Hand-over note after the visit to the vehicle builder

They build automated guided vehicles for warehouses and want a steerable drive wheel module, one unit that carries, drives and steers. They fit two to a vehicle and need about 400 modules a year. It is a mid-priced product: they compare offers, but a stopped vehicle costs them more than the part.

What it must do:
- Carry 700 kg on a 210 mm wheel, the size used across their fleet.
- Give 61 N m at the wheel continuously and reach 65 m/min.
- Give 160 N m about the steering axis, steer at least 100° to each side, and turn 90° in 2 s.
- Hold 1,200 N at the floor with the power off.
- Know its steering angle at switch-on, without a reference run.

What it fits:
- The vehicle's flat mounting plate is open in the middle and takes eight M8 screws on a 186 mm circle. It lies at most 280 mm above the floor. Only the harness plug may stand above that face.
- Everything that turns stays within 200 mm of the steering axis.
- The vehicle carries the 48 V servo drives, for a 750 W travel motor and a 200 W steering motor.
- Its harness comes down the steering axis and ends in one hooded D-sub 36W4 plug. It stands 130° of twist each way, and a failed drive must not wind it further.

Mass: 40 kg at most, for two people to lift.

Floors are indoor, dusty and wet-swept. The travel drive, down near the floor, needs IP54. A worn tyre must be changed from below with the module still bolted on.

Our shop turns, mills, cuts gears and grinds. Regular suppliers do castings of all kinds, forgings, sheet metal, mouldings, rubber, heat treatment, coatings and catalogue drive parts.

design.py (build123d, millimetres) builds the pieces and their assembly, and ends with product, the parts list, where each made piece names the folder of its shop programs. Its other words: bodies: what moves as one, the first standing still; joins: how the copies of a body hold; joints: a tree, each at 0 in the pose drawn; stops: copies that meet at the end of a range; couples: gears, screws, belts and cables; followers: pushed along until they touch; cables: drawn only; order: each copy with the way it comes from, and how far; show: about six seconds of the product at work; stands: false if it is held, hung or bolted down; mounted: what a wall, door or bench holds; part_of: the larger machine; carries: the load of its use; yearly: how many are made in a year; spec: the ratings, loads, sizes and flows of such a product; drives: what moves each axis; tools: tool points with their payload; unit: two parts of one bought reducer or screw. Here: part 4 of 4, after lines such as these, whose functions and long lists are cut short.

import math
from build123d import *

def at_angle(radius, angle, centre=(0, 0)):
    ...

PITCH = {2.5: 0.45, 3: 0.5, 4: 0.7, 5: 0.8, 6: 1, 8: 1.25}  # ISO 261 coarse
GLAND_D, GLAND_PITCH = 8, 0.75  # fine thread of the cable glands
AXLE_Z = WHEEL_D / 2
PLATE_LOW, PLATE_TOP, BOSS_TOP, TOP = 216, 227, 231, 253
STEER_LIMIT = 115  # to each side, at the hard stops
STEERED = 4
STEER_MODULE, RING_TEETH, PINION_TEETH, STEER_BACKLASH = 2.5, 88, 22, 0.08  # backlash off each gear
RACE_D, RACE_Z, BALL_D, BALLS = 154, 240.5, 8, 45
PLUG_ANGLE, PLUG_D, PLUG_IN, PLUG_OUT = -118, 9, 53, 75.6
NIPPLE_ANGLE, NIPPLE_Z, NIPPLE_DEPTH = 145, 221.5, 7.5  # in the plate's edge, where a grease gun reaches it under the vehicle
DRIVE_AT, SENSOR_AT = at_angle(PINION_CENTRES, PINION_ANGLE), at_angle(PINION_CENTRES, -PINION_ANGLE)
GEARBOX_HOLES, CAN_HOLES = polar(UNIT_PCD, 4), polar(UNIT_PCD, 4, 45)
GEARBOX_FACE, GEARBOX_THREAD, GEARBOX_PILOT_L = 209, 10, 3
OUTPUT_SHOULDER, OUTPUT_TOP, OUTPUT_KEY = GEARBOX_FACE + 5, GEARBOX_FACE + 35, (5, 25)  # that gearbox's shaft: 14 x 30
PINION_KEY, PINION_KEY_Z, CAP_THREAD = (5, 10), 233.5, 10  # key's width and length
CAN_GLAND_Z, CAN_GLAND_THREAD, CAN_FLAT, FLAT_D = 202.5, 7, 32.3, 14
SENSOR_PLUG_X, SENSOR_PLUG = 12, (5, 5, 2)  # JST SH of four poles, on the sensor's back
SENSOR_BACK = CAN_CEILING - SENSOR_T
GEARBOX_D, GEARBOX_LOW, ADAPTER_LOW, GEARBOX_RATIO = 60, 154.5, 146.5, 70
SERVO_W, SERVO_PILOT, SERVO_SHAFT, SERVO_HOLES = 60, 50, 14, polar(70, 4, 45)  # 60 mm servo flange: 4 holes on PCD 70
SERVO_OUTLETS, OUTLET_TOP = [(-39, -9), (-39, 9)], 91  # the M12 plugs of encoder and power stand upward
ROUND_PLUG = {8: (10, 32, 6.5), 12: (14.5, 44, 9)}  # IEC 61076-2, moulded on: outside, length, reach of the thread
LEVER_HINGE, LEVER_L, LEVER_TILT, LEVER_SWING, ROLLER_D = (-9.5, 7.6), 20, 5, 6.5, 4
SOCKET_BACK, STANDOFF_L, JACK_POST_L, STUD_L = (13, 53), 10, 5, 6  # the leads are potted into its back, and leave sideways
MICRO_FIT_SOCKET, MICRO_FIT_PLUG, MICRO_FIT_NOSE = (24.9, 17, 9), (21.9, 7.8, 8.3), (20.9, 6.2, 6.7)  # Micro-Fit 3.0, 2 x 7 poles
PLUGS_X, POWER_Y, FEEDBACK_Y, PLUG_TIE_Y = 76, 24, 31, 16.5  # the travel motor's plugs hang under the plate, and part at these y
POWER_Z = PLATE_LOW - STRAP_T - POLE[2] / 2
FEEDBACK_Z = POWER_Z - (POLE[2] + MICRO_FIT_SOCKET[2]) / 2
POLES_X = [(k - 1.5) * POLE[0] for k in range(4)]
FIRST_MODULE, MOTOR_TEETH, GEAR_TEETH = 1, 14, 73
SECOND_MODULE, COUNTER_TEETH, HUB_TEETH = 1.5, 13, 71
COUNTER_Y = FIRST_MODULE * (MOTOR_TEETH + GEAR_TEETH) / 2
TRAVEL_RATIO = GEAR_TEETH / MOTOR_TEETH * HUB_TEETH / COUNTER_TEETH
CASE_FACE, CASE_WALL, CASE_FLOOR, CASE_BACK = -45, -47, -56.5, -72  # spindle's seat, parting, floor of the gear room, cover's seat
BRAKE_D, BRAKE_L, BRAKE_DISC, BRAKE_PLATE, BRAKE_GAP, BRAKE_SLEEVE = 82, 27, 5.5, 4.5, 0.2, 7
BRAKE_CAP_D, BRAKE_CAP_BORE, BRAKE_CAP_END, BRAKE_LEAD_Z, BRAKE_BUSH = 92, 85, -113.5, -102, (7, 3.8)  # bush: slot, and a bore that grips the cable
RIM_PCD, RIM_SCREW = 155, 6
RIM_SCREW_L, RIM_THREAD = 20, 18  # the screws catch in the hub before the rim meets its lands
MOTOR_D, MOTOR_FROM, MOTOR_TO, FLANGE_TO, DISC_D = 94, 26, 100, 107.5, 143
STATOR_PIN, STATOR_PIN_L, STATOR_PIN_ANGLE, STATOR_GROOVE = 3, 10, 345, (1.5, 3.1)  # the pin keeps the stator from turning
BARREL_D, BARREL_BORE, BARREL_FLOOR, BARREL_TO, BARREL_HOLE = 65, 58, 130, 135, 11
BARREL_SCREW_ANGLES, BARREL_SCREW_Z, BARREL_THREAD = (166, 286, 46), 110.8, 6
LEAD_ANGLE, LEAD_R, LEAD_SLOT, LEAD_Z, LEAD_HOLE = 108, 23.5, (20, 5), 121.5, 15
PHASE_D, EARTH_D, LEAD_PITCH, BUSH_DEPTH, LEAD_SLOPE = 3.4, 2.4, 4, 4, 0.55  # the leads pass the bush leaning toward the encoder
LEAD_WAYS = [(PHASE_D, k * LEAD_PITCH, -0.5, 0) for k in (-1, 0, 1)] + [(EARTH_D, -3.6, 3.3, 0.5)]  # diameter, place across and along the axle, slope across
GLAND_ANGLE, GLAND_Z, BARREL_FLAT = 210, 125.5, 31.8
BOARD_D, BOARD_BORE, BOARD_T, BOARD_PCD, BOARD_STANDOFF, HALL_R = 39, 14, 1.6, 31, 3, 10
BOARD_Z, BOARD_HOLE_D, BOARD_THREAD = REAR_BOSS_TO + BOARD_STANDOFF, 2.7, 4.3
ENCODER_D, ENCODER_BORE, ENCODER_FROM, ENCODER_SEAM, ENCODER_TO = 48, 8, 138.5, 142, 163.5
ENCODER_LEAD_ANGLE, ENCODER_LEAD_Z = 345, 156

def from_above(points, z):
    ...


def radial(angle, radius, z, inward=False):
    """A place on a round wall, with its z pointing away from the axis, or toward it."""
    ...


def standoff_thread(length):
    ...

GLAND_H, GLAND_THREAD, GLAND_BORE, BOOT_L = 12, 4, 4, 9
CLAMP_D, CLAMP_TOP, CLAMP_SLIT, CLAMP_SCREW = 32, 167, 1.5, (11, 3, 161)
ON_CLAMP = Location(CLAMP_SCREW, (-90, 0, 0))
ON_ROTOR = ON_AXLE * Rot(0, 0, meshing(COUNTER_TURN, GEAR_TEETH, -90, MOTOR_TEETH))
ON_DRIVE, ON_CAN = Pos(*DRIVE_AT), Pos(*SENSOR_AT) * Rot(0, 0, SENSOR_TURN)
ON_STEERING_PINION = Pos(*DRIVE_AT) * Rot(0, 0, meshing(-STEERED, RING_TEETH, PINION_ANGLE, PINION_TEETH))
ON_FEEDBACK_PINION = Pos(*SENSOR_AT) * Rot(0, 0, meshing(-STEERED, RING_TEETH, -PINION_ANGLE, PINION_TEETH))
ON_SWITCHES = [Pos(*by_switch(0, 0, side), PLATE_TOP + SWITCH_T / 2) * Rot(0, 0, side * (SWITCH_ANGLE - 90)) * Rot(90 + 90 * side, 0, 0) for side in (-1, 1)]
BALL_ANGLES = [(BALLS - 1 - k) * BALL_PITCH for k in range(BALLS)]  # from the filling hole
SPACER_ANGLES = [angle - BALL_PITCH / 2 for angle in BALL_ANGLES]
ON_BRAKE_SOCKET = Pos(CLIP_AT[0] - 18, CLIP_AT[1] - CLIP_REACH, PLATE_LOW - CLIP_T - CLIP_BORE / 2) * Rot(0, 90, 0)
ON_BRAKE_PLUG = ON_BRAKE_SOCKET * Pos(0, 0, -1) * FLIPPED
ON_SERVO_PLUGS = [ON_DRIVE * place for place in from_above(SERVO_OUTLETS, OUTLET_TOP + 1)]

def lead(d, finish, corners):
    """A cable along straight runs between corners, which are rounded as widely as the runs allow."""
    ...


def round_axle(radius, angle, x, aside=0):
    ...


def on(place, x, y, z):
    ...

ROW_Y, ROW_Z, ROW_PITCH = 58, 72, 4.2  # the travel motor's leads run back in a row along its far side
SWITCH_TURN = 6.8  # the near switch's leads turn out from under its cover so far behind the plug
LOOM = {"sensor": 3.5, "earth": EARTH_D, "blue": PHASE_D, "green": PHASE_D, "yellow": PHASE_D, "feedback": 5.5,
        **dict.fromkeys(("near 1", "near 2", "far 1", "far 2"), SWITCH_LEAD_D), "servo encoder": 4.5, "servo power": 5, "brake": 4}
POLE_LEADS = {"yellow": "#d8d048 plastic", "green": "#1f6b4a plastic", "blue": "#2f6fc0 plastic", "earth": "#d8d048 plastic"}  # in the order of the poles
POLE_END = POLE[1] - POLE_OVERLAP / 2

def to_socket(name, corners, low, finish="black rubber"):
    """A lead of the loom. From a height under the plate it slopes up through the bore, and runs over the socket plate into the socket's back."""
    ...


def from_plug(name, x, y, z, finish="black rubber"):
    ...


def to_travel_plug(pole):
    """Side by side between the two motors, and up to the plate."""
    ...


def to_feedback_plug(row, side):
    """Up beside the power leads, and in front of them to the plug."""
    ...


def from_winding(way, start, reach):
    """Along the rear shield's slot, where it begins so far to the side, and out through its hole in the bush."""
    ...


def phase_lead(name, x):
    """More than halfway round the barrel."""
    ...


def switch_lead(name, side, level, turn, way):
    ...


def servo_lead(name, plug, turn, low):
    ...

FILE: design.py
def cables():
    gland_in, boot_end, plug_z = BARREL_FLAT - GLAND_THREAD, BARREL_FLAT + GLAND_H + BOOT_L, BOARD_Z + BOARD_T + 1.5
    can_in, can_out, cores_z = CAN_FLAT - GLAND_THREAD, CAN_FLAT + GLAND_H + BOOT_L, SENSOR_BACK - SENSOR_PLUG[2] / 2
    brake_end = ROUND_PLUG[8][1]
    return [
        phase_lead("blue", 142),
        phase_lead("green", 138.5),
        phase_lead("yellow", 135),
        lead(EARTH_D, POLE_LEADS["earth"], from_winding(LEAD_WAYS[3], -8.4, 12) + [  # earth, from the stator
            round_axle(33, 128, 149), round_axle(29, 166, 166), round_axle(29, 218, 165), round_axle(29.5, 268, 161),
            round_axle(33, 305, 150), (145, ROW_Y, ROW_Z + 4 * ROW_PITCH)] + to_travel_plug(3)),
        lead(4.5, "#3a3a3c rubber", [  # travel encoder
            *[round_axle(r, ENCODER_LEAD_ANGLE, ENCODER_LEAD_Z) for r in (ENCODER_D / 2 + 3, 42)], (130, ROW_Y, ROW_Z + 5.4 * ROW_PITCH)] + to_feedback_plug(5.4, 1)),
        lead(1, "grey plastic", [  # the Hall cable's five cores from the board's plug to the gland, drawn as one
            round_axle(r, GLAND_ANGLE, z) for r, z in ((BOARD_D / 2 - 0.5, plug_z), (21, plug_z), (gland_in - 2, GLAND_Z), (gland_in, GLAND_Z))]),
        lead(3.5, "black rubber", [  # Hall cable
            *[round_axle(r, GLAND_ANGLE, GLAND_Z) for r in (gland_in, boot_end, boot_end + 11)], round_axle(boot_end + 11, GLAND_ANGLE, GLAND_Z, 22),
            round_axle(44, 290, 124), (122, ROW_Y, ROW_Z)] + to_feedback_plug(0, -1)),
        lead(LOOM["brake"], "black rubber", [  # brake
            round_axle(BRAKE_D / 2 - 2, 0, BRAKE_LEAD_Z), round_axle(72, 0, BRAKE_LEAD_Z), on(ON_BRAKE_PLUG, 0, 0, brake_end + 24), on(ON_BRAKE_PLUG, 0, 0, brake_end)]),
        lead(1, "grey plastic", [  # the angle sensor's four cores from its plug to the gland, drawn as one
            on(ON_CAN, r, 0, z) for r, z in ((SENSOR_PLUG_X + SENSOR_PLUG[0] / 2, cores_z), (21, cores_z), (can_in - 2, CAN_GLAND_Z), (can_in, CAN_GLAND_Z))]),
        to_socket("sensor", [on(ON_CAN, r, 0, CAN_GLAND_Z) for r in (can_in, can_out, can_out + 7)], CAN_GLAND_Z),
        *[from_plug(name, PLUGS_X + x, POWER_Y - POLE_END, POWER_Z, finish) for (name, finish), x in zip(POLE_LEADS.items(), POLES_X)],
        from_plug("feedback", PLUGS_X, FEEDBACK_Y - MICRO_FIT_SOCKET[1], FEEDBACK_Z),
        switch_lead("near 1", -1, -1.2, SWITCH_TURN, [(135, -85.5), (132, -54, 204), (131, -25, 178), (123, 8, 138), (114, 20, 168), 92]),
        switch_lead("near 2", -1, 1.2, SWITCH_TURN, [(137.5, -85.5), (137, -52, 197), (136, -20, 173), (137, 26, 144), (116, 32, 178), 96]),
        switch_lead("far 1", 1, -1.2, 3.5, [(129, 90), (129, 90, 207), (120, 40, 205), 90]),
        switch_lead("far 2", 1, 1.2, 5, [(130, 93), (130, 93, 203), (116, 42, 201), 86]),
        servo_lead("servo encoder", ON_SERVO_PLUGS[0], 183, 201),
        servo_lead("servo power", ON_SERVO_PLUGS[1], 191, 205.5),
        to_socket("brake", [on(ON_BRAKE_SOCKET, 0, 0, reach) for reach in (brake_end, 70)], 210),
    ]


# ---------------------------------------------------------------- product


def some(name, *numbers):
    return [f"{name}-{n}" for n in numbers]


def every(name, count):
    return some(name, *range(1, count + 1))


def put(names, way=None, travel=30):
    step = {"put": [names] if isinstance(names, str) else names}
    return step | {"from": list(way), "travel": travel} if way else step


def one_by_one(names, ways, travel):
    return [put(name, way, travel) for name, way in zip(names, ways)]


def fitted(name, how):
    return {"put": [name], "in_place": how}


def group(name, *steps):
    return {"group": name, "steps": list(steps)}


def bearing(name, number=1):
    return [f"{name} inner-{number}", f"{name} outer-{number}"]


def fed(name, angle):
    """Through the filling hole, and on round the raceway."""
    step = {"put": [name], "path": [[*at_angle(-32, PLUG_ANGLE), 0], [0, 0, 20]]}
    return step | {"turn": {"at": [0, 0, RACE_Z], "axis": [0, 0, 1], "angle": -angle}} if angle else step


def outward(angle):
    return (0, *at_angle(1, angle))


def made(folder, material, finish):
    return {"folder": folder, "material": material, "finish": finish}


def bought(name, material, finish, grams, **more):
    return {"bought": name, "material": material, "finish": finish, "grams": grams, **more}


def standard(name, finish=None):
    return {"bought": name, "finish": finish} if finish else {"bought": name}


def thread(size, points, z_from, z_to, male=False):
    return [{"male": male, "d": size, "pitch": PITCH[size], "from": [x, y, z_from], "to": [x, y, z_to]} for x, y in points]


def gland_thread(seat, depth, male=False):
    return [{"male": male, "d": GLAND_D, "pitch": GLAND_PITCH, "from": list(on(seat, 0, 0, 0)), "to": list(on(seat, 0, 0, -depth))}]


def round_thread(size, places, way, male=False):
    """The thread of an M8 or M12 plug, from a face along its z or against it."""
    return [{"male": male, "d": size, "pitch": 1, "from": list(on(place, 0, 0, 0)), "to": list(on(place, 0, 0, way * (ROUND_PLUG[size][2] + male)))} for place in places]


def round_socket(name, size, grams):
    return bought(name, "pa66", "black plastic", grams, threads=round_thread(size, [Location()], 1))


def standoff(length, grams):
    threads = thread(3, [(0, 0)], 0, -STUD_L, male=True) + thread(3, [(0, 0)], length, length - standoff_thread(length))
    return bought(f"D-sub hexagon post M3, {length} high, stud {STUD_L}, nickel-plated brass", "brass", "nickel", grams, threads=threads)


UP, DOWN, MOTOR_SIDE, BRAKE_SIDE = (0, 0, 1), (0, 0, -1), (1, 0, 0), (-1, 0, 0)
ALLOY = "alloy steel 42CrMo4"  # bought quenched and tempered, 280 HB
CASE_STEEL, C45, ALUMINIUM, S235, S355 = "case-hardening steel 16MnCr5", "steel C45", "aluminium 6061-T6", "mild steel S235", "structural steel S355"
BLACK = "blackened steel"
MOTOR = "frameless brushless servo motor 76 x 42, bore 22, 48 V 750 W 19 A, 2.39 N m at 3000 rpm, class F"
BRAKE = "spring-applied brake 6 N m, 24 V 20 W with varistor, bore 11, 82 x 27"
ENCODER = "hollow-shaft incremental encoder 48 mm, 2500 lines, 5 V, bore 8, with spring tether"
GEARBOX = "planetary gearbox 60 mm, two stages, 70:1, 42 N m, shaft 14 x 30"
SERVO = "brushless servo motor 60 mm, 48 V 200 W 5.1 A, 0.64 N m at 3000 rpm, with encoder"
SWITCH = "roller-lever microswitch 23 x 13 x 8.5, normally closed, 3 A 30 V"
WHEEL_BEARING = "thin section ball bearing 61822, 110 x 140 x 16, radial, clearance C3, 30 kN"
MOTOR_BEARING = "deep groove ball bearing 6003-2RS, 17 x 35 x 10, 6.4 kN"
NEEDLE_BEARING = "drawn cup needle bearing HK1210, 12 x 16 x 10"
PINION_BEARING = "drawn cup needle bearing HK2516-2RS, 25 x 32 x 16, 15 kN static"
GLAND = "brass cable gland M8 x 0.75 with bend relief, cable 2.5 to 4 mm, IP68"
SCREWS = {
    "Ring screw": "ISO4762 M8x20", "Bracket screw": "ISO4762 M8x20", "Spindle screw": "ISO4762 M8x40", "Shield screw": "ISO4762 M6x35",
    "Rim screw": f"ISO4762 M{RIM_SCREW}x{RIM_SCREW_L}", "Drive screw": "ISO4762 M6x16",
    "Gearbox screw": "ISO4762 M5x20", "Can screw": "ISO4762 M5x16", "Cover screw": "ISO4762 M5x16", "Tie screw": "ISO4762 M4x90",
    "Brake screw": "ISO4762 M4x35", "Servo screw": "ISO4762 M4x14", "Clamp screw": "ISO4762 M4x10", "Encoder screw": "ISO4762 M3x10",
    "Sensor screw": "ISO4762 M2.5x12", "Board screw": "ISO4762 M2.5x8", "Tether screw": "ISO4762 M2.5x5", "Cap screw": "ISO10642 M5x12",
    "Cam screw": "ISO10642 M4x10", "Lid screw": "ISO10642 M3x8", "Clip screw": "ISO7380 M4x8", "Socket plate screw": "ISO7380 M4x8", "Guard screw": "ISO7380 M4x8",
    "Barrel screw": "ISO7380 M3x8", "Magnet screw": "ISO4026 M3x5", "Switch screw": "ISO7380 M2.5x16",
}
BRIGHT_SCREWS = ("Ring screw", "Switch screw", "Tether screw", "Tie screw")

PIECES = {
    "Outer ring": made("outer_ring", ALLOY, "steel"),
    "Inner ring": made("inner_ring", ALLOY, "steel"),
    "Filling plug": made("filling_plug", ALLOY, "steel"),
    "Ball spacer": made("ball_spacer", "acetal (POM)", "white plastic"),
    "Cam ring": made("cam_ring", S355, BLACK),
    "Main plate": made("main_plate", S355, BLACK),
    "Steering pinion": made("steering_pinion", CASE_STEEL, "steel"),
    "Feedback pinion": made("feedback_pinion", C45, "steel"),
    "Pinion cap": made("pinion_cap", "free-cutting steel 11SMnPb30", BLACK),
    "Gearbox spacer": made("gearbox_spacer", C45, BLACK),
    "Sensor can": made("sensor_can", ALUMINIUM, "aluminium"),
    "Sensor lid": made("sensor_lid", "aluminium 5052-H32", "aluminium"),
    "Sensor shaft": made("sensor_shaft", "stainless steel 303", "stainless steel"),
    "Near switch cover": made("near_switch_cover", "steel DC01", BLACK),
    "Far switch cover": made("far_switch_cover", "steel DC01", BLACK),
    "Near pinion guard": made("near_pinion_guard", ALUMINIUM, "aluminium"),
    "Far pinion guard": made("far_pinion_guard", ALUMINIUM, "aluminium"),
    "Socket plate": made("socket_plate", "steel DC01", BLACK),
    "Bracket": made("bracket", "ductile iron", "#24282e paint"),
    "Gear cover": made("gear_cover", "cast iron", "#24282e paint"),
    "Brake cap": made("brake_cap", ALUMINIUM, "aluminium"),
    "Spindle": made("spindle", C45, "steel"),
    "Ring gear": made("ring_gear", ALLOY, "steel"),
    "Rim": made("rim", S355, "zinc steel"),
    "Tread": made("tread", "rubber PU", "#dcc410 plastic"),  # the compound is cast polyurethane rubber of 92 Shore A; no other carries the 700 kg
    "Countershaft": made("countershaft", CASE_STEEL, "steel"),
    "Reduction gear": made("reduction_gear", CASE_STEEL, "steel"),
    "Motor shaft": made("motor_shaft", CASE_STEEL, "steel"),
    "Front shield": made("front_shield", C45, "steel"),
    "Motor housing": made("motor_housing", ALUMINIUM, "aluminium"),
    "Rear shield": made("rear_shield", ALUMINIUM, "aluminium"),
    "Barrel": made("barrel", ALUMINIUM, "aluminium") | {"threads": gland_thread(radial(GLAND_ANGLE, BARREL_FLAT, GLAND_Z), BARREL_FLAT - BARREL_BORE / 2)},
    "Magnet hub": made("magnet_hub", ALUMINIUM, "aluminium"),
    "Hall board": made("hall_board", "FR4", "green"),
    "Travel stator": bought(MOTOR, "laminated silicon steel", "steel", 720),
    "Travel windings": bought(MOTOR, "copper, potted", "copper", 430),
    "Travel rotor": bought(MOTOR, "steel ring with neodymium magnets", "nickel", 370),
    "Brake body": bought(BRAKE, S235, "zinc steel", 560),
    "Brake armature": bought(BRAKE, S235, "steel", 165),
    "Brake disc": bought(BRAKE, "aluminium disc with linings", "black", 45),
    "Brake hub": bought(BRAKE, C45, "steel", 33),
    "Encoder flange": bought(ENCODER, "aluminium", "aluminium", 20),
    "Encoder body": bought(ENCODER, "aluminium", "#e6e61e paint", 75),
    "Encoder cover screw": bought(ENCODER, "stainless steel", "stainless steel", 0.3),
    "Encoder hub": bought(ENCODER, "stainless steel", "stainless steel", 18),
    "Encoder lid": bought(ENCODER, "pa6", "black plastic", 5),
    "Steering gearbox case": bought(GEARBOX, "steel", BLACK, 800, threads=thread(5, GEARBOX_HOLES, GEARBOX_FACE, GEARBOX_FACE - GEARBOX_THREAD)),
    "Steering gearbox adapter": bought(GEARBOX, "aluminium", "aluminium", 60, threads=thread(4, SERVO_HOLES, ADAPTER_LOW, GEARBOX_LOW)),
    "Steering gearbox input": bought(GEARBOX, "steel", "steel", 70, threads=[
        {"male": False, "d": 4, "pitch": PITCH[4], "from": list(on(ON_CLAMP, 0, 0, -CLAMP_SCREW[1] - CLAMP_SLIT / 2)), "to": list(on(ON_CLAMP, 0, 0, -13))}]),
    "Steering gearbox output": bought(GEARBOX, "steel", "steel", 170, threads=thread(5, [(0, 0)], OUTPUT_TOP, OUTPUT_TOP - CAP_THREAD)),
    "Steering servo case": bought(SERVO, "aluminium", "black paint", 750, threads=round_thread(12, from_above(SERVO_OUTLETS, OUTLET_TOP), 1, male=True)),
    "Steering servo rotor": bought(SERVO, "steel", "steel", 230),
    "Angle sensor": bought("multi-turn absolute magnetic kit encoder 38 x 7, 5 V, RS-485", "pbt", "black plastic", 14),
    "Sensor magnet": bought("disc magnet 6 x 3, magnetised across its diameter, neodymium", "neodymium", "nickel", 0.64),
    "Commutation magnet": bought("ten-pole ring magnet 24 x 14 x 3", "bonded neodymium", "black", 5.4),
    "Limit switch": bought(SWITCH, "pbt", "black plastic", 4),
    "Limit switch lever": bought(SWITCH, "stainless steel 304", "stainless steel", 0.6),
    "Switch plug": bought("insulated two-pole flag receptacle for tabs 2.8", "pa6", "#c4604c plastic", 1),
    "Harness socket": bought("combination D-sub connector 36W4 with potted side outlet, 4 poles 40 A and 32 poles 7.5 A, 250 V", "pbt", "nickel", 38),
    "Socket standoff": standoff(STANDOFF_L, 2.2),
    "Socket screw": standoff(JACK_POST_L, 1.2),  # the vehicle's plug is screwed to these
    "Travel plug": bought("Powerpole 45 connector, block of 4 poles, 45 A, 600 V", "pc", "black plastic", 12),
    "Feedback socket": bought("Micro-Fit 3.0 cable socket, 2 x 7 poles, 5 A", "pa66", "black plastic", 3),
    "Feedback plug": bought("Micro-Fit 3.0 latching cable plug, 2 x 7 poles, 5 A", "pa66", "black plastic", 2),
    "Steering plug": round_socket("moulded cable connector M12 T, 4 sockets, straight, 63 V, 12 A", 12, 14),
    "Servo encoder plug": round_socket("moulded cable connector M12 A, 8 sockets, straight, 30 V, 2 A", 12, 14),
    "Brake socket": round_socket("moulded cable connector M8 A, 3 sockets, straight, 60 V, 3 A", 8, 5),
    "Brake plug": bought("moulded cable connector M8 A, 3 pins, straight, 60 V, 3 A", "pa66", "black plastic", 5, threads=round_thread(8, [Location()], -1, male=True)),
    "Sensor plug": bought("keyed plug JST SH, 4 poles, 1 A", "pbt", "white plastic", 0.1),
    "Cable tie": bought("cable tie 3.6 x 200, nylon, 180 N", "pa66", "black plastic", 0.8, flexible=True),
    "Plug tie": bought("cable tie 3.6 x 150, screw eye M4, nylon, 180 N", "pa66", "black plastic", 0.9, flexible=True),
    "Cable gland": bought(GLAND, "brass", "nickel", 7, threads=gland_thread(Location(), GLAND_THREAD, male=True)),
    "Gland boot": bought(GLAND, "rubber", "black rubber", 0.3),
    "Lead bush": bought("rubber multiple cable bush for hole 15, three leads 3.4 and one 2.4", "rubber", "black rubber", 0.9),
    "Brake bush": bought("split rubber cable bush for an open slot 7 wide, cable 4", "rubber", "black rubber", 0.4),
    "Cable clip": bought("black nylon cable clamp for a plug of 10 mm, screw M4", "pa6", "black plastic", 0.9),
    "Board spacer": bought("round spacer M2.5 x 3, bore 2.7, outside 5, nylon", "pa6", "natural white nylon", 0.05),
    "Wheel bearing inner": bought(WHEEL_BEARING, "bearing steel", "ground steel", 205),
    "Wheel bearing outer": bought(WHEEL_BEARING, "bearing steel", "ground steel", 240),
    "Wheel bearing balls": bought(WHEEL_BEARING, "steel balls in a brass cage", "brass", 75),
    "Motor bearing inner": bought(MOTOR_BEARING, "bearing steel", "ground steel", 13),
    "Motor bearing outer": bought(MOTOR_BEARING, "bearing steel", "ground steel", 20),
    "Motor bearing balls": bought(MOTOR_BEARING, "steel balls in a steel cage", "bright steel", 6),
    "Needle cup": bought(NEEDLE_BEARING, "case-hardened sheet steel", "bright steel", 2.5),
    "Needles": bought(NEEDLE_BEARING, "bearing steel 100Cr6 needles in a steel cage", "bright steel", 2.1),
    "Pinion needle cup": bought(PINION_BEARING, "case-hardened sheet steel", "bright steel", 13),
    "Pinion needles": bought(PINION_BEARING, "bearing steel 100Cr6 needles in a steel cage", "bright steel", 14),
    **{f"{name} bearing {ring}": standard(f"BEARING {size}") for name, size in (("Countershaft", 6002), ("Sensor", 6802)) for ring in ("inner", "outer")},
    "Ball": standard("BALL 8"),
    "Hub seal": bought("rotary shaft seal 120 x 140 x 8, type AS, nbr", "rubber", "black rubber", 70),
    "Motor seal": bought("rotary shaft seal 20 x 35 x 7, type A, nbr", "rubber", "black rubber", 10),
    "Brake seal": bought("rotary shaft seal 12 x 22 x 7, type A, nbr", "rubber", "black rubber", 4),
    "Barrel seal": bought("rotary shaft seal 8 x 14 x 4, type A, nbr", "rubber", "black rubber", 1),
    "Seal strip": bought("slewing ring seal strip 3.5 x 1.5, nbr, 470 long", "rubber", "black rubber", 3),
    "O-ring": standard("ORING 73x1.5"),
    "Wave washer": bought("wave spring washer for bearing 6202, 34.6 x 29 x 0.4, 60 N", "spring steel", "bright steel", 0.9, flexible=True),
    "Grease nipple": bought("grease nipple M6, DIN 71412 A, straight", "zinc steel", "zinc steel", 3.1, threads=thread(6, [(0, 0)], -5.5, 0, male=True)),
    "Steering key": bought("parallel key DIN6885 A 5 x 5 x 25, steel C45", C45, "bright steel", 4.7),
    "Gear key": bought("square-ended parallel key DIN6885 B 5 x 5 x 16, steel C45", C45, "bright steel", 3.1),
    "Sensor key": bought("parallel key DIN6885 A 5 x 5 x 10, steel C45", C45, "bright steel", 1.7),
    **dict.fromkeys(("Brake key", "Rotor key"), bought("parallel key DIN6885 A 4 x 4 x 12, steel C45", C45, "bright steel", 1.4)),
    "Circlip": bought("shaft circlip DIN 471 15 x 1, groove 14.3 x 1.1", "spring steel", "blackened spring steel", 0.7, flexible=True),
    "Brake circlip": bought("shaft circlip DIN 471 11 x 1, groove 10.5 x 1.1", "spring steel", "blackened spring steel", 0.45, flexible=True),
    "Dowel": standard("ISO2338 5x12"),
    "Cam dowel": bought("slotted spring pin ISO 8752 8 x 14, heavy duty, 42.76 kN", "spring steel", "oiled spring steel", 3.3),
    "Stator pin": standard("ISO2338 3x10"),
    "Stop pin": bought("hardened dowel pin 12 m6 x 16, steel, DIN 6325", "bearing steel", "ground steel", 14.2),
    "Grease pin": bought("slotted spring pin ISO 8752 4 x 12, heavy duty, 11.24 kN", "spring steel", "oiled spring steel", 0.7, flexible=True),
    "Plug pin": bought("slotted spring pin ISO 8752 3 x 16, heavy duty, 6.32 kN", "spring steel", "oiled spring steel", 0.53, flexible=True),
    **{name: standard(size, "zinc steel" if name in BRIGHT_SCREWS else BLACK) for name, size in SCREWS.items()},
}

# Balls, spacers, needles and cages go round at about half speed; each is listed with one of its rings
BODIES = {
    "vehicle ring": ["Outer ring-1", "Cam ring-1", *every("Cam screw", 8), *every("Cam dowel", 2), *every("Ball", BALLS), *every("Ball spacer", BALLS)],
    "carrier": [
        *[f"{name}-1" for name in (
            "Main plate", "Inner ring", "Filling plug", "Plug pin", "Grease nipple", "Grease pin", "Stop pin", "Steering gearbox case", "Steering gearbox adapter",
            "Steering servo case", "Gearbox spacer", "Sensor can", "Angle sensor", "Sensor lid", "Near switch cover", "Far switch cover", "Socket plate", "Harness socket",
            "Near pinion guard", "Far pinion guard",
            "Pinion needle cup", "Pinion needles", "Feedback socket", "Feedback plug", "Steering plug", "Servo encoder plug", "Sensor plug", "Brake socket", "Brake plug",
            "Cable tie", "Plug tie", "Cable clip", "Bracket", "Gear cover", "Brake seal", "Brake body", "Brake armature", "Brake cap", "Brake bush", "Spindle",
            "Countershaft bearing outer", "Needle cup", "Needles", "Front shield", "Motor seal", "Travel stator", "Stator pin", "Travel windings", "Wave washer",
            "Motor housing", "Rear shield", "Hall board", "Barrel", "Barrel seal", "Lead bush", "Encoder flange", "Encoder body", "Encoder lid")],
        *[copy for name, count in (
            ("Seal strip", 2), ("Ring screw", 8), ("Bracket screw", 6), ("Dowel", 6), ("Servo screw", 4), ("Gearbox screw", 4), ("Can screw", 4), ("Sensor bearing outer", 2),
            ("Sensor screw", 2), ("Lid screw", 3), ("Limit switch", 2), ("Switch plug", 2), ("Switch screw", 4), ("Socket plate screw", 2),
            ("Socket screw", 2), ("Cover screw", 7), ("Brake screw", 3), ("Spindle screw", 7), ("Wheel bearing inner", 2), ("Shield screw", 6),
            ("O-ring", 2), ("Motor bearing outer", 2), ("Motor bearing balls", 2), ("Tie screw", 4), ("Board spacer", 3), ("Board screw", 3), ("Barrel screw", 3),
            ("Cable gland", 2), ("Gland boot", 2), ("Tether screw", 4), ("Drive screw", 4), ("Socket standoff", 2), ("Travel plug", 2), ("Clip screw", 2),
            ("Encoder cover screw", 3), ("Guard screw", 4)) for copy in every(name, count)]],
    "wheel": ["Ring gear-1", "Rim-1", "Tread-1", *every("Rim screw", 8), *every("Wheel bearing outer", 2), *every("Wheel bearing balls", 2), *every("Hub seal", 2)],
    "countershaft": ["Countershaft-1", "Reduction gear-1", *every("Gear key", 2), "Circlip-2", "Countershaft bearing inner-1"],
    "travel rotor": ["Motor shaft-1", "Travel rotor-1", "Rotor key-1", *every("Motor bearing inner", 2), "Brake hub-1", "Brake disc-1", "Brake key-1", "Brake circlip-1",
                     "Commutation magnet-1", "Magnet hub-1", "Magnet screw-1", "Encoder hub-1", "Encoder screw-1"],
    "steering pinion": ["Steering pinion-1", "Steering gearbox output-1", "Steering key-1", "Pinion cap-1", "Cap screw-1"],
    "steering rotor": ["Steering servo rotor-1", "Steering gearbox input-1", "Clamp screw-1"],
    "feedback pinion": ["Feedback pinion-1", "Sensor shaft-1", "Sensor key-1", "Pinion cap-2", "Cap screw-2", *every("Sensor bearing inner", 2), "Circlip-1", "Sensor magnet-1"],
    "near lever": ["Limit switch lever-1"],
    "far lever": ["Limit switch lever-2"],
}

PRESSED = [
    ("Plug pin-1", "Inner ring-1"), ("Stop pin-1", "Main plate-1"), ("Dowel-2", "Spindle-1"), *[(dowel, "Bracket-1") for dowel in some("Dowel", 1, 3, 4, 5, 6)],
    ("Grease pin-1", "Main plate-1"), *[(dowel, "Outer ring-1") for dowel in every("Cam dowel", 2)], ("Pinion needle cup-1", "Gearbox spacer-1"),
    ("Countershaft bearing inner-1", "Countershaft-1"), ("Reduction gear-1", "Countershaft-1"), ("Needle cup-1", "Front shield-1"), ("Rim-1", "Ring gear-1"),
    ("Travel stator-1", "Motor housing-1"), ("Stator pin-1", "Motor housing-1"),
    ("Barrel seal-1", "Barrel-1"), ("Motor seal-1", "Front shield-1"), ("Brake seal-1", "Gear cover-1"), ("Lead bush-1", "Barrel-1"),
    *[(f"{ring}-{n}", f"{seat}-1") for n in (1, 2) for ring, seat in (
        ("Wheel bearing outer", "Ring gear"), ("Hub seal", "Ring gear"), ("Motor bearing inner", "Motor shaft"),
        ("Sensor bearing inner", "Sensor shaft"), ("Seal strip", "Inner ring"))],
    *zip(every("Switch plug", 2), every("Limit switch", 2)),
    ("Travel plug-1", "Travel plug-2"), ("Feedback plug-1", "Feedback socket-1"), ("Sensor plug-1", "Angle sensor-1"),  # pushed home
]
GLUED = [("Travel rotor-1", "Motor shaft-1"), ("Commutation magnet-1", "Magnet hub-1"), ("Sensor magnet-1", "Sensor shaft-1")]


def hinge(name, at, axis, **more):
    return {"name": name, "type": "hinge", "on": "carrier", "moves": name, "at": list(at), "axis": list(axis), **more}


def x_of(place):
    return tuple(place.x_axis.direction)


# Every screw goes in with medium thread locker, which also seals its hole. Liquid gasket closes the joints of gear cover,
# spindle, barrel, brake cap and sensor lid, and the gear case is packed with grease; none of these is drawn
# While a shaft is pressed into a bearing that is already seated, a tube carries the inner ring from behind.
# The wheel is changed from below, with the module on the vehicle: steer straight ahead, pull the motors' plugs, unscrew the plug tie,
# lower the steering drive with its pinion by the four drive screws, and jack the rim off over the motor.
ORDER = [
    put("Bracket-1"),
    put(["Dowel-1", *bearing("Countershaft bearing")], MOTOR_SIDE),
    put(some("Dowel", 3, 4), BRAKE_SIDE),
    put(some("Dowel", 5, 6), UP),
    put("Spindle-1", MOTOR_SIDE, 90),
    put(every("Spindle screw", 7), MOTOR_SIDE, 60),
    put(["Dowel-2", *bearing("Motor bearing"), "Motor bearing balls-1"], MOTOR_SIDE, 50),
    group("hub", put("Ring gear-1"), put([*bearing("Wheel bearing"), "Wheel bearing balls-1"], BRAKE_SIDE), put("Hub seal-1", BRAKE_SIDE)),
    put("@hub", MOTOR_SIDE, 90),
    put("Countershaft-1", MOTOR_SIDE, 110),
    put([*bearing("Wheel bearing", 2), "Wheel bearing balls-2"], MOTOR_SIDE, 40),
    put("Hub seal-2", MOTOR_SIDE),
    group("front shield", put("Front shield-1"), put(["Needle cup-1", "Needles-1"], BRAKE_SIDE), put("Motor seal-1", MOTOR_SIDE), fitted("O-ring-1", "opened")),
    put("@front shield", MOTOR_SIDE, 50),
    put(every("Shield screw", 6), MOTOR_SIDE, 55),
    group("rotor", put("Motor shaft-1"), put("Rotor key-1", x_of(ON_ROTOR), 8), put("Travel rotor-1", BRAKE_SIDE, 190),
          put([*bearing("Motor bearing", 2), "Motor bearing balls-2"], MOTOR_SIDE, 65)),
    put("@rotor", MOTOR_SIDE, 140),
    group("stator", put("Motor housing-1"), put(["Travel stator-1", "Travel windings-1"], MOTOR_SIDE, 70), put("Stator pin-1", outward(STATOR_PIN_ANGLE), 12)),
    put("@stator", MOTOR_SIDE, 130),
    put("Wave washer-1", MOTOR_SIDE, 55),
    group("rear shield", put("Rear shield-1"), fitted("O-ring-2", "opened")),
    put("@rear shield", MOTOR_SIDE, 65),
    put(every("Tie screw", 4), MOTOR_SIDE, 100),
    put(every("Gear key", 2), BRAKE_SIDE, 25),
    put("Reduction gear-1", BRAKE_SIDE, 50),  # drawn on over its keys by a stud in the shaft's end, so that no force passes the bearing
    put("Circlip-2", BRAKE_SIDE, 10),
    group("gear cover", put("Gear cover-1"), put("Brake seal-1", MOTOR_SIDE)),
    put("@gear cover", BRAKE_SIDE, 40),
    put(every("Cover screw", 7), BRAKE_SIDE),
    {"put": ["Brake key-1"], "path": [[4 * v for v in x_of(ON_ROTOR)], [-25, 0, 0]]},
    put(["Brake body-1", "Brake armature-1", "Brake disc-1", "Brake hub-1"], BRAKE_SIDE),
    put("Brake circlip-1", BRAKE_SIDE, 20),
    put("Brake bush-1", outward(0), 15),  # clipped round the lead; the cap's slot then slides over both
    put("Brake cap-1", BRAKE_SIDE),
    put(every("Brake screw", 3), BRAKE_SIDE, 45),
    put(every("Board spacer", 3), MOTOR_SIDE),
    put("Hall board-1", MOTOR_SIDE, 45),
    put(every("Board screw", 3), MOTOR_SIDE),
    group("magnet", put("Magnet hub-1"), put("Commutation magnet-1", BRAKE_SIDE, 10)),
    put("@magnet", MOTOR_SIDE, 40),
    put("Magnet screw-1", x_of(ON_ROTOR), 10),
    group("barrel", put("Barrel-1"), put("Barrel seal-1", MOTOR_SIDE, 10)),
    put("@barrel", MOTOR_SIDE, 50),
    *one_by_one(every("Barrel screw", 3), map(outward, BARREL_SCREW_ANGLES), 12),
    put(["Encoder flange-1", "Encoder body-1", "Encoder hub-1", *every("Encoder cover screw", 3)], MOTOR_SIDE),
    put(["Encoder screw-1", *every("Tether screw", 4)], MOTOR_SIDE, 35),
    put("Encoder lid-1", MOTOR_SIDE, 10),
    group("wheel", put("Rim-1"), fitted("Tread-1", "poured")),
    put("@wheel", MOTOR_SIDE, 205),
    put(every("Rim screw", 8), MOTOR_SIDE),
    put("Lead bush-1", outward(LEAD_ANGLE), 10),
    put(["Cable gland-1", "Gland boot-1"], outward(GLAND_ANGLE), 10),
    group("travel sockets", put("Travel plug-2"), put("Feedback socket-1", DOWN, 10), fitted("Plug tie-1", "tied")),
    group("brake socket", put("Cable clip-1"), put("Brake socket-1", BRAKE_SIDE)),
    group("plate", put("Main plate-1"), put("@travel sockets", DOWN), put("@brake socket", DOWN), put(every("Clip screw", 2), DOWN)),
    put("@plate", UP, 40),
    put(["Stop pin-1", "Grease pin-1", *every("Bracket screw", 6)], UP, 35),
    put("Grease nipple-1", (*at_angle(1, NIPPLE_ANGLE), 0), 10),
    # Each sensor bearing is pressed on by a tube on its inner ring, while the shaft's pinion end stands on the anvil.
    group("sensor shaft", put("Sensor shaft-1"), put(bearing("Sensor bearing", 2), DOWN)),

    group("angle sensor", put("Sensor can-1"), put("@sensor shaft", UP), put(bearing("Sensor bearing"), DOWN),
          put(["Circlip-1", "Sensor magnet-1"], DOWN), put("Angle sensor-1", DOWN), put(every("Sensor screw", 2), DOWN),
          {"put": ["Sensor plug-1"], "path": [[4 * v for v in x_of(ON_CAN)], [0, 0, -12]]}, put("Sensor lid-1", DOWN),
          put(every("Lid screw", 3), DOWN), put(["Cable gland-2", "Gland boot-2"], x_of(ON_CAN), 10), put("Sensor key-1", x_of(ON_FEEDBACK_PINION), 8)),
    put("@angle sensor", DOWN),
    put(every("Can screw", 4), UP, 45),
    put("Socket plate-1", UP, 50),
    put(every("Socket plate screw", 2), UP),
    put(every("Socket standoff", 2), UP),
    put("Harness socket-1", UP),
    put(every("Socket screw", 2), UP),
    fitted("Cable tie-1", "tied"),
    group("slewing bearing", put("Inner ring-1"), put("Outer ring-1", UP),
          *[fed(f"{name}-{k + 1}", angles[k]) for k in range(BALLS - 1) for name, angles in (("Ball", BALL_ANGLES), ("Ball spacer", SPACER_ANGLES))],
          fed(f"Ball spacer-{BALLS}", SPACER_ANGLES[-1]),
          fed(f"Ball-{BALLS}", 0) | {"aside": {  # the play of the whole row is pushed together for the last ball
              f"Ball spacer-{n}": [*at_angle(1.3, PLUG_ANGLE + way), 0] for n, way in ((BALLS - 1, 90), (BALLS, -90))}},
          put("Filling plug-1", (*at_angle(-1, PLUG_ANGLE), 0), 26), put("Plug pin-1", UP),
          fitted("Seal strip-1", "wound"), fitted("Seal strip-2", "wound"), put("Cam ring-1", DOWN), put(every("Cam dowel", 2), DOWN), put(every("Cam screw", 8), DOWN)),
    put("@slewing bearing", UP),
    put(every("Ring screw", 8), UP, 35),
    group("pinion bearing", put("Gearbox spacer-1"), put(["Pinion needle cup-1", "Pinion needles-1"], UP, 20)),
    group("steering drive", put(["Steering gearbox case-1", "Steering gearbox adapter-1", "Steering gearbox input-1", "Steering gearbox output-1"]),
          put(["Steering servo case-1", "Steering servo rotor-1"], DOWN, 35), put(every("Servo screw", 4), DOWN, 85),
          put("Clamp screw-1", ON_DRIVE.y_axis.direction, 40), put("Steering key-1", x_of(ON_STEERING_PINION), 8), put("@pinion bearing", UP, 40),
          put(every("Gearbox screw", 4), UP, 45), put("Steering pinion-1", UP, 45), put("Pinion cap-1", UP), put("Cap screw-1", UP)),
    put("@steering drive", DOWN, 40),
    put(every("Drive screw", 4), DOWN),
    put("Feedback pinion-1", UP, 45),
    put("Pinion cap-2", UP),
    put("Cap screw-2", UP),
    *[put([f"Limit switch-{n}", f"Limit switch lever-{n}"], UP) for n in (1, 2)],
    *one_by_one(every("Switch plug", 2), [tuple(-place.y_axis.direction) for place in ON_SWITCHES], 10),
    put(["Near switch cover-1", "Far switch cover-1"], UP),
    put(every("Switch screw", 4), UP),
    put(["Near pinion guard-1", "Far pinion guard-1"], UP),
    put(every("Guard screw", 4), UP),
    put("Brake plug-1", BRAKE_SIDE, 10),
    put("Travel plug-1", (0, 1, 0), 10),
    put("Feedback plug-1", (0, 1, 0), 10),
    put(["Steering plug-1", "Servo encoder plug-1"], UP, 12),
]

product = {
    "name": "Steerable AGV drive wheel module",
    "yearly": 400,
    "pieces": PIECES,
    "bodies": BODIES,
    # The tread is cast and cured on the blasted and primed rim.
    "joins": [*[[a, b, "press"] for a, b in PRESSED], *[[a, b, "glue"] for a, b in GLUED], ["Tread-1", "Rim-1", "overmould"],
              ["Cable tie-1", "Socket plate-1", "tie"], ["Plug tie-1", "Travel plug-2", "tie"], ["Plug tie-1", "Feedback socket-1", "tie"],
              ["Cable clip-1", "Brake socket-1", "clamp"],
              ["Steering gearbox input-1", "Steering servo rotor-1", "clamp"]],
    "joints": [
        {"name": "steering", "type": "hinge", "on": "vehicle ring", "moves": "carrier", "at": [0, 0, RACE_Z], "axis": list(UP),
         "range": [-STEER_LIMIT - STEERED, STEER_LIMIT - STEERED]},
        hinge("wheel", (0, 0, AXLE_Z), MOTOR_SIDE),
        hinge("countershaft", (CASE_FACE, 0, AXLE_Z + COUNTER_Y), MOTOR_SIDE),
        hinge("travel rotor", (MOTOR_FROM, 0, AXLE_Z), MOTOR_SIDE),
        hinge("steering pinion", (*DRIVE_AT, PLATE_LOW), UP),
        hinge("steering rotor", (*DRIVE_AT, ADAPTER_LOW), UP),
        hinge("feedback pinion", (*SENSOR_AT, PLATE_LOW), UP),
        *[hinge(name, on(place, *LEVER_HINGE, 0), -place.z_axis.direction, range=[0, LEVER_SWING]) for name, place in zip(("near lever", "far lever"), ON_SWITCHES)],
    ],
    "stops": [{"joint": "steering", "at": side * STEER_LIMIT - STEERED, "between": ["Stop pin-1", "Cam ring-1"]} for side in (-1, 1)],
    "couples": [
        {"follows": "countershaft", "drive": "wheel", "ratio": HUB_TEETH / COUNTER_TEETH, "between": ["Countershaft-1", "Ring gear-1"]},
        {"follows": "travel rotor", "drive": "countershaft", "ratio": -GEAR_TEETH / MOTOR_TEETH, "between": ["Motor shaft-1", "Reduction gear-1"]},
        {"follows": "steering pinion", "drive": "steering", "ratio": RING_TEETH / PINION_TEETH, "between": ["Steering pinion-1", "Outer ring-1"]},
        {"follows": "feedback pinion", "drive": "steering", "ratio": RING_TEETH / PINION_TEETH, "between": ["Feedback pinion-1", "Outer ring-1"]},
        {"follows": "steering rotor", "drive": "steering pinion", "ratio": GEARBOX_RATIO, "between": ["Steering gearbox input-1", "Steering gearbox output-1"], "unit": True},
    ],
    "followers": [{"joint": name, "between": [lever, "Cam ring-1"], "toward": -1} for name, lever in zip(("near lever", "far lever"), every("Limit switch lever", 2))],
    "drives": [
        # 0.64 N m x 70 x 4 x 0.9, against some 95 to scrub the loaded wheel round; the gearbox bears twice its rating for a moment
        {"joint": "steering", "by": ["Steering servo case-1", "Steering servo rotor-1"], "rated": 160, "peak": 320, "speed": 64, "brake": False},
        # 2.39 N m through both stages: a pull of 616 N at 69 m/min
        {"joint": "wheel", "by": ["Travel stator-1", "Travel rotor-1"], "rated": round(2.39 * TRAVEL_RATIO * 0.95), "peak": 160, "speed": 630, "brake": True},
    ],
    "tools": [{"on": "Outer ring-1", "at": [0, 0, TOP], "payload_kg": 700}],
    # The two servo drives and the stop circuit are in the vehicle. Its harness of loose cores in a sleeve is clamped on the steering axis,
    # 350 or more above the top face, and ends in one hooded plug that is screwed to the socket on that axis: the cores twist, and the contacts take no load.
    # The socket's four 40 A poles carry the travel motor, whose 48 A last 3 s; the steering motor's phases take two 7.5 A poles each.
    # The socket's poles; cores that share a pole are spliced before its back is potted, and all screens go to its shell
    #   A1 to A3: travel motor U, V, W. A4: the earths of both motors. 1 to 6: steering motor U, V, W. 7, 8: brake, 24 V and 0 V.
    #   9: 24 V for both switches. 10, 11: back from the near and from the far switch.
    #   12, 13: 5 V and 0 V for travel encoder and Hall board. 14 to 19: that encoder's pairs A, B, Z. 20 to 22: Hall U, V, W.
    #   23, 24: 5 V and 0 V for the servo's encoder and the angle sensor. 25 to 30: that encoder's three pairs. 31, 32: the sensor's RS-485 A, B.
    # The vehicle fuses each rail, and each drive limits its motor's current and heating. The motors shed heat through their housings.
    # 48 V, 19 A (48 A peak), travel drive: the stator by the blue, green and yellow leads, 2.5 mm2, and the earth lead.
    # 48 V, 5.1 A (10 A peak), steering drive: the servo by its 4 x 0.75 mm2 cable.
    # 24 V, 0.83 A, brake output of the travel drive: the brake by its two-core cable.
    # 24 V, 10 mA, limit inputs of the steering drive: each normally closed switch by two leads.
    # 5 V, 0.2 A, feedback inputs of the travel drive: the encoder by a screened cable, the Hall board by a five-core cable.
    # 5 V, 0.3 A, feedback inputs of the steering drive: the servo's encoder and the angle sensor by a screened cable each.
    # The steering drive slows before each end by the angle sensor; the switches back that up, and the hard stop backs up the switches.
    # The vehicle's stop button takes torque off both drives and drops the 24 V, so that the brake closes.
    "cables": cables(),
    "order": ORDER,
    "show": [
        {"move": {"wheel": 360}, "seconds": 1.5},
        {"move": {"steering": 105, "wheel": 540}, "seconds": 1.8},
        {"move": {"steering": -60, "wheel": 900}, "seconds": 2.6},
        {"move": {"steering": 0, "wheel": 1080}, "seconds": 1},
    ],
    "carries": [{"on": ["Tread-1"], "newtons": 6870, "way": list(UP)}],
    "stands": False,
    "mounted": ["Outer ring-1"],
    "part_of": "automated guided vehicle",
    "spec": {"grams": 36000, "volts": 48, "watts": 950, "mates": [["Outer ring-1", "PCD 186"]],
             "loads": [{"joint": "wheel", "newton_metres": 61}, {"joint": "steering", "newton_metres": 160}]},
}
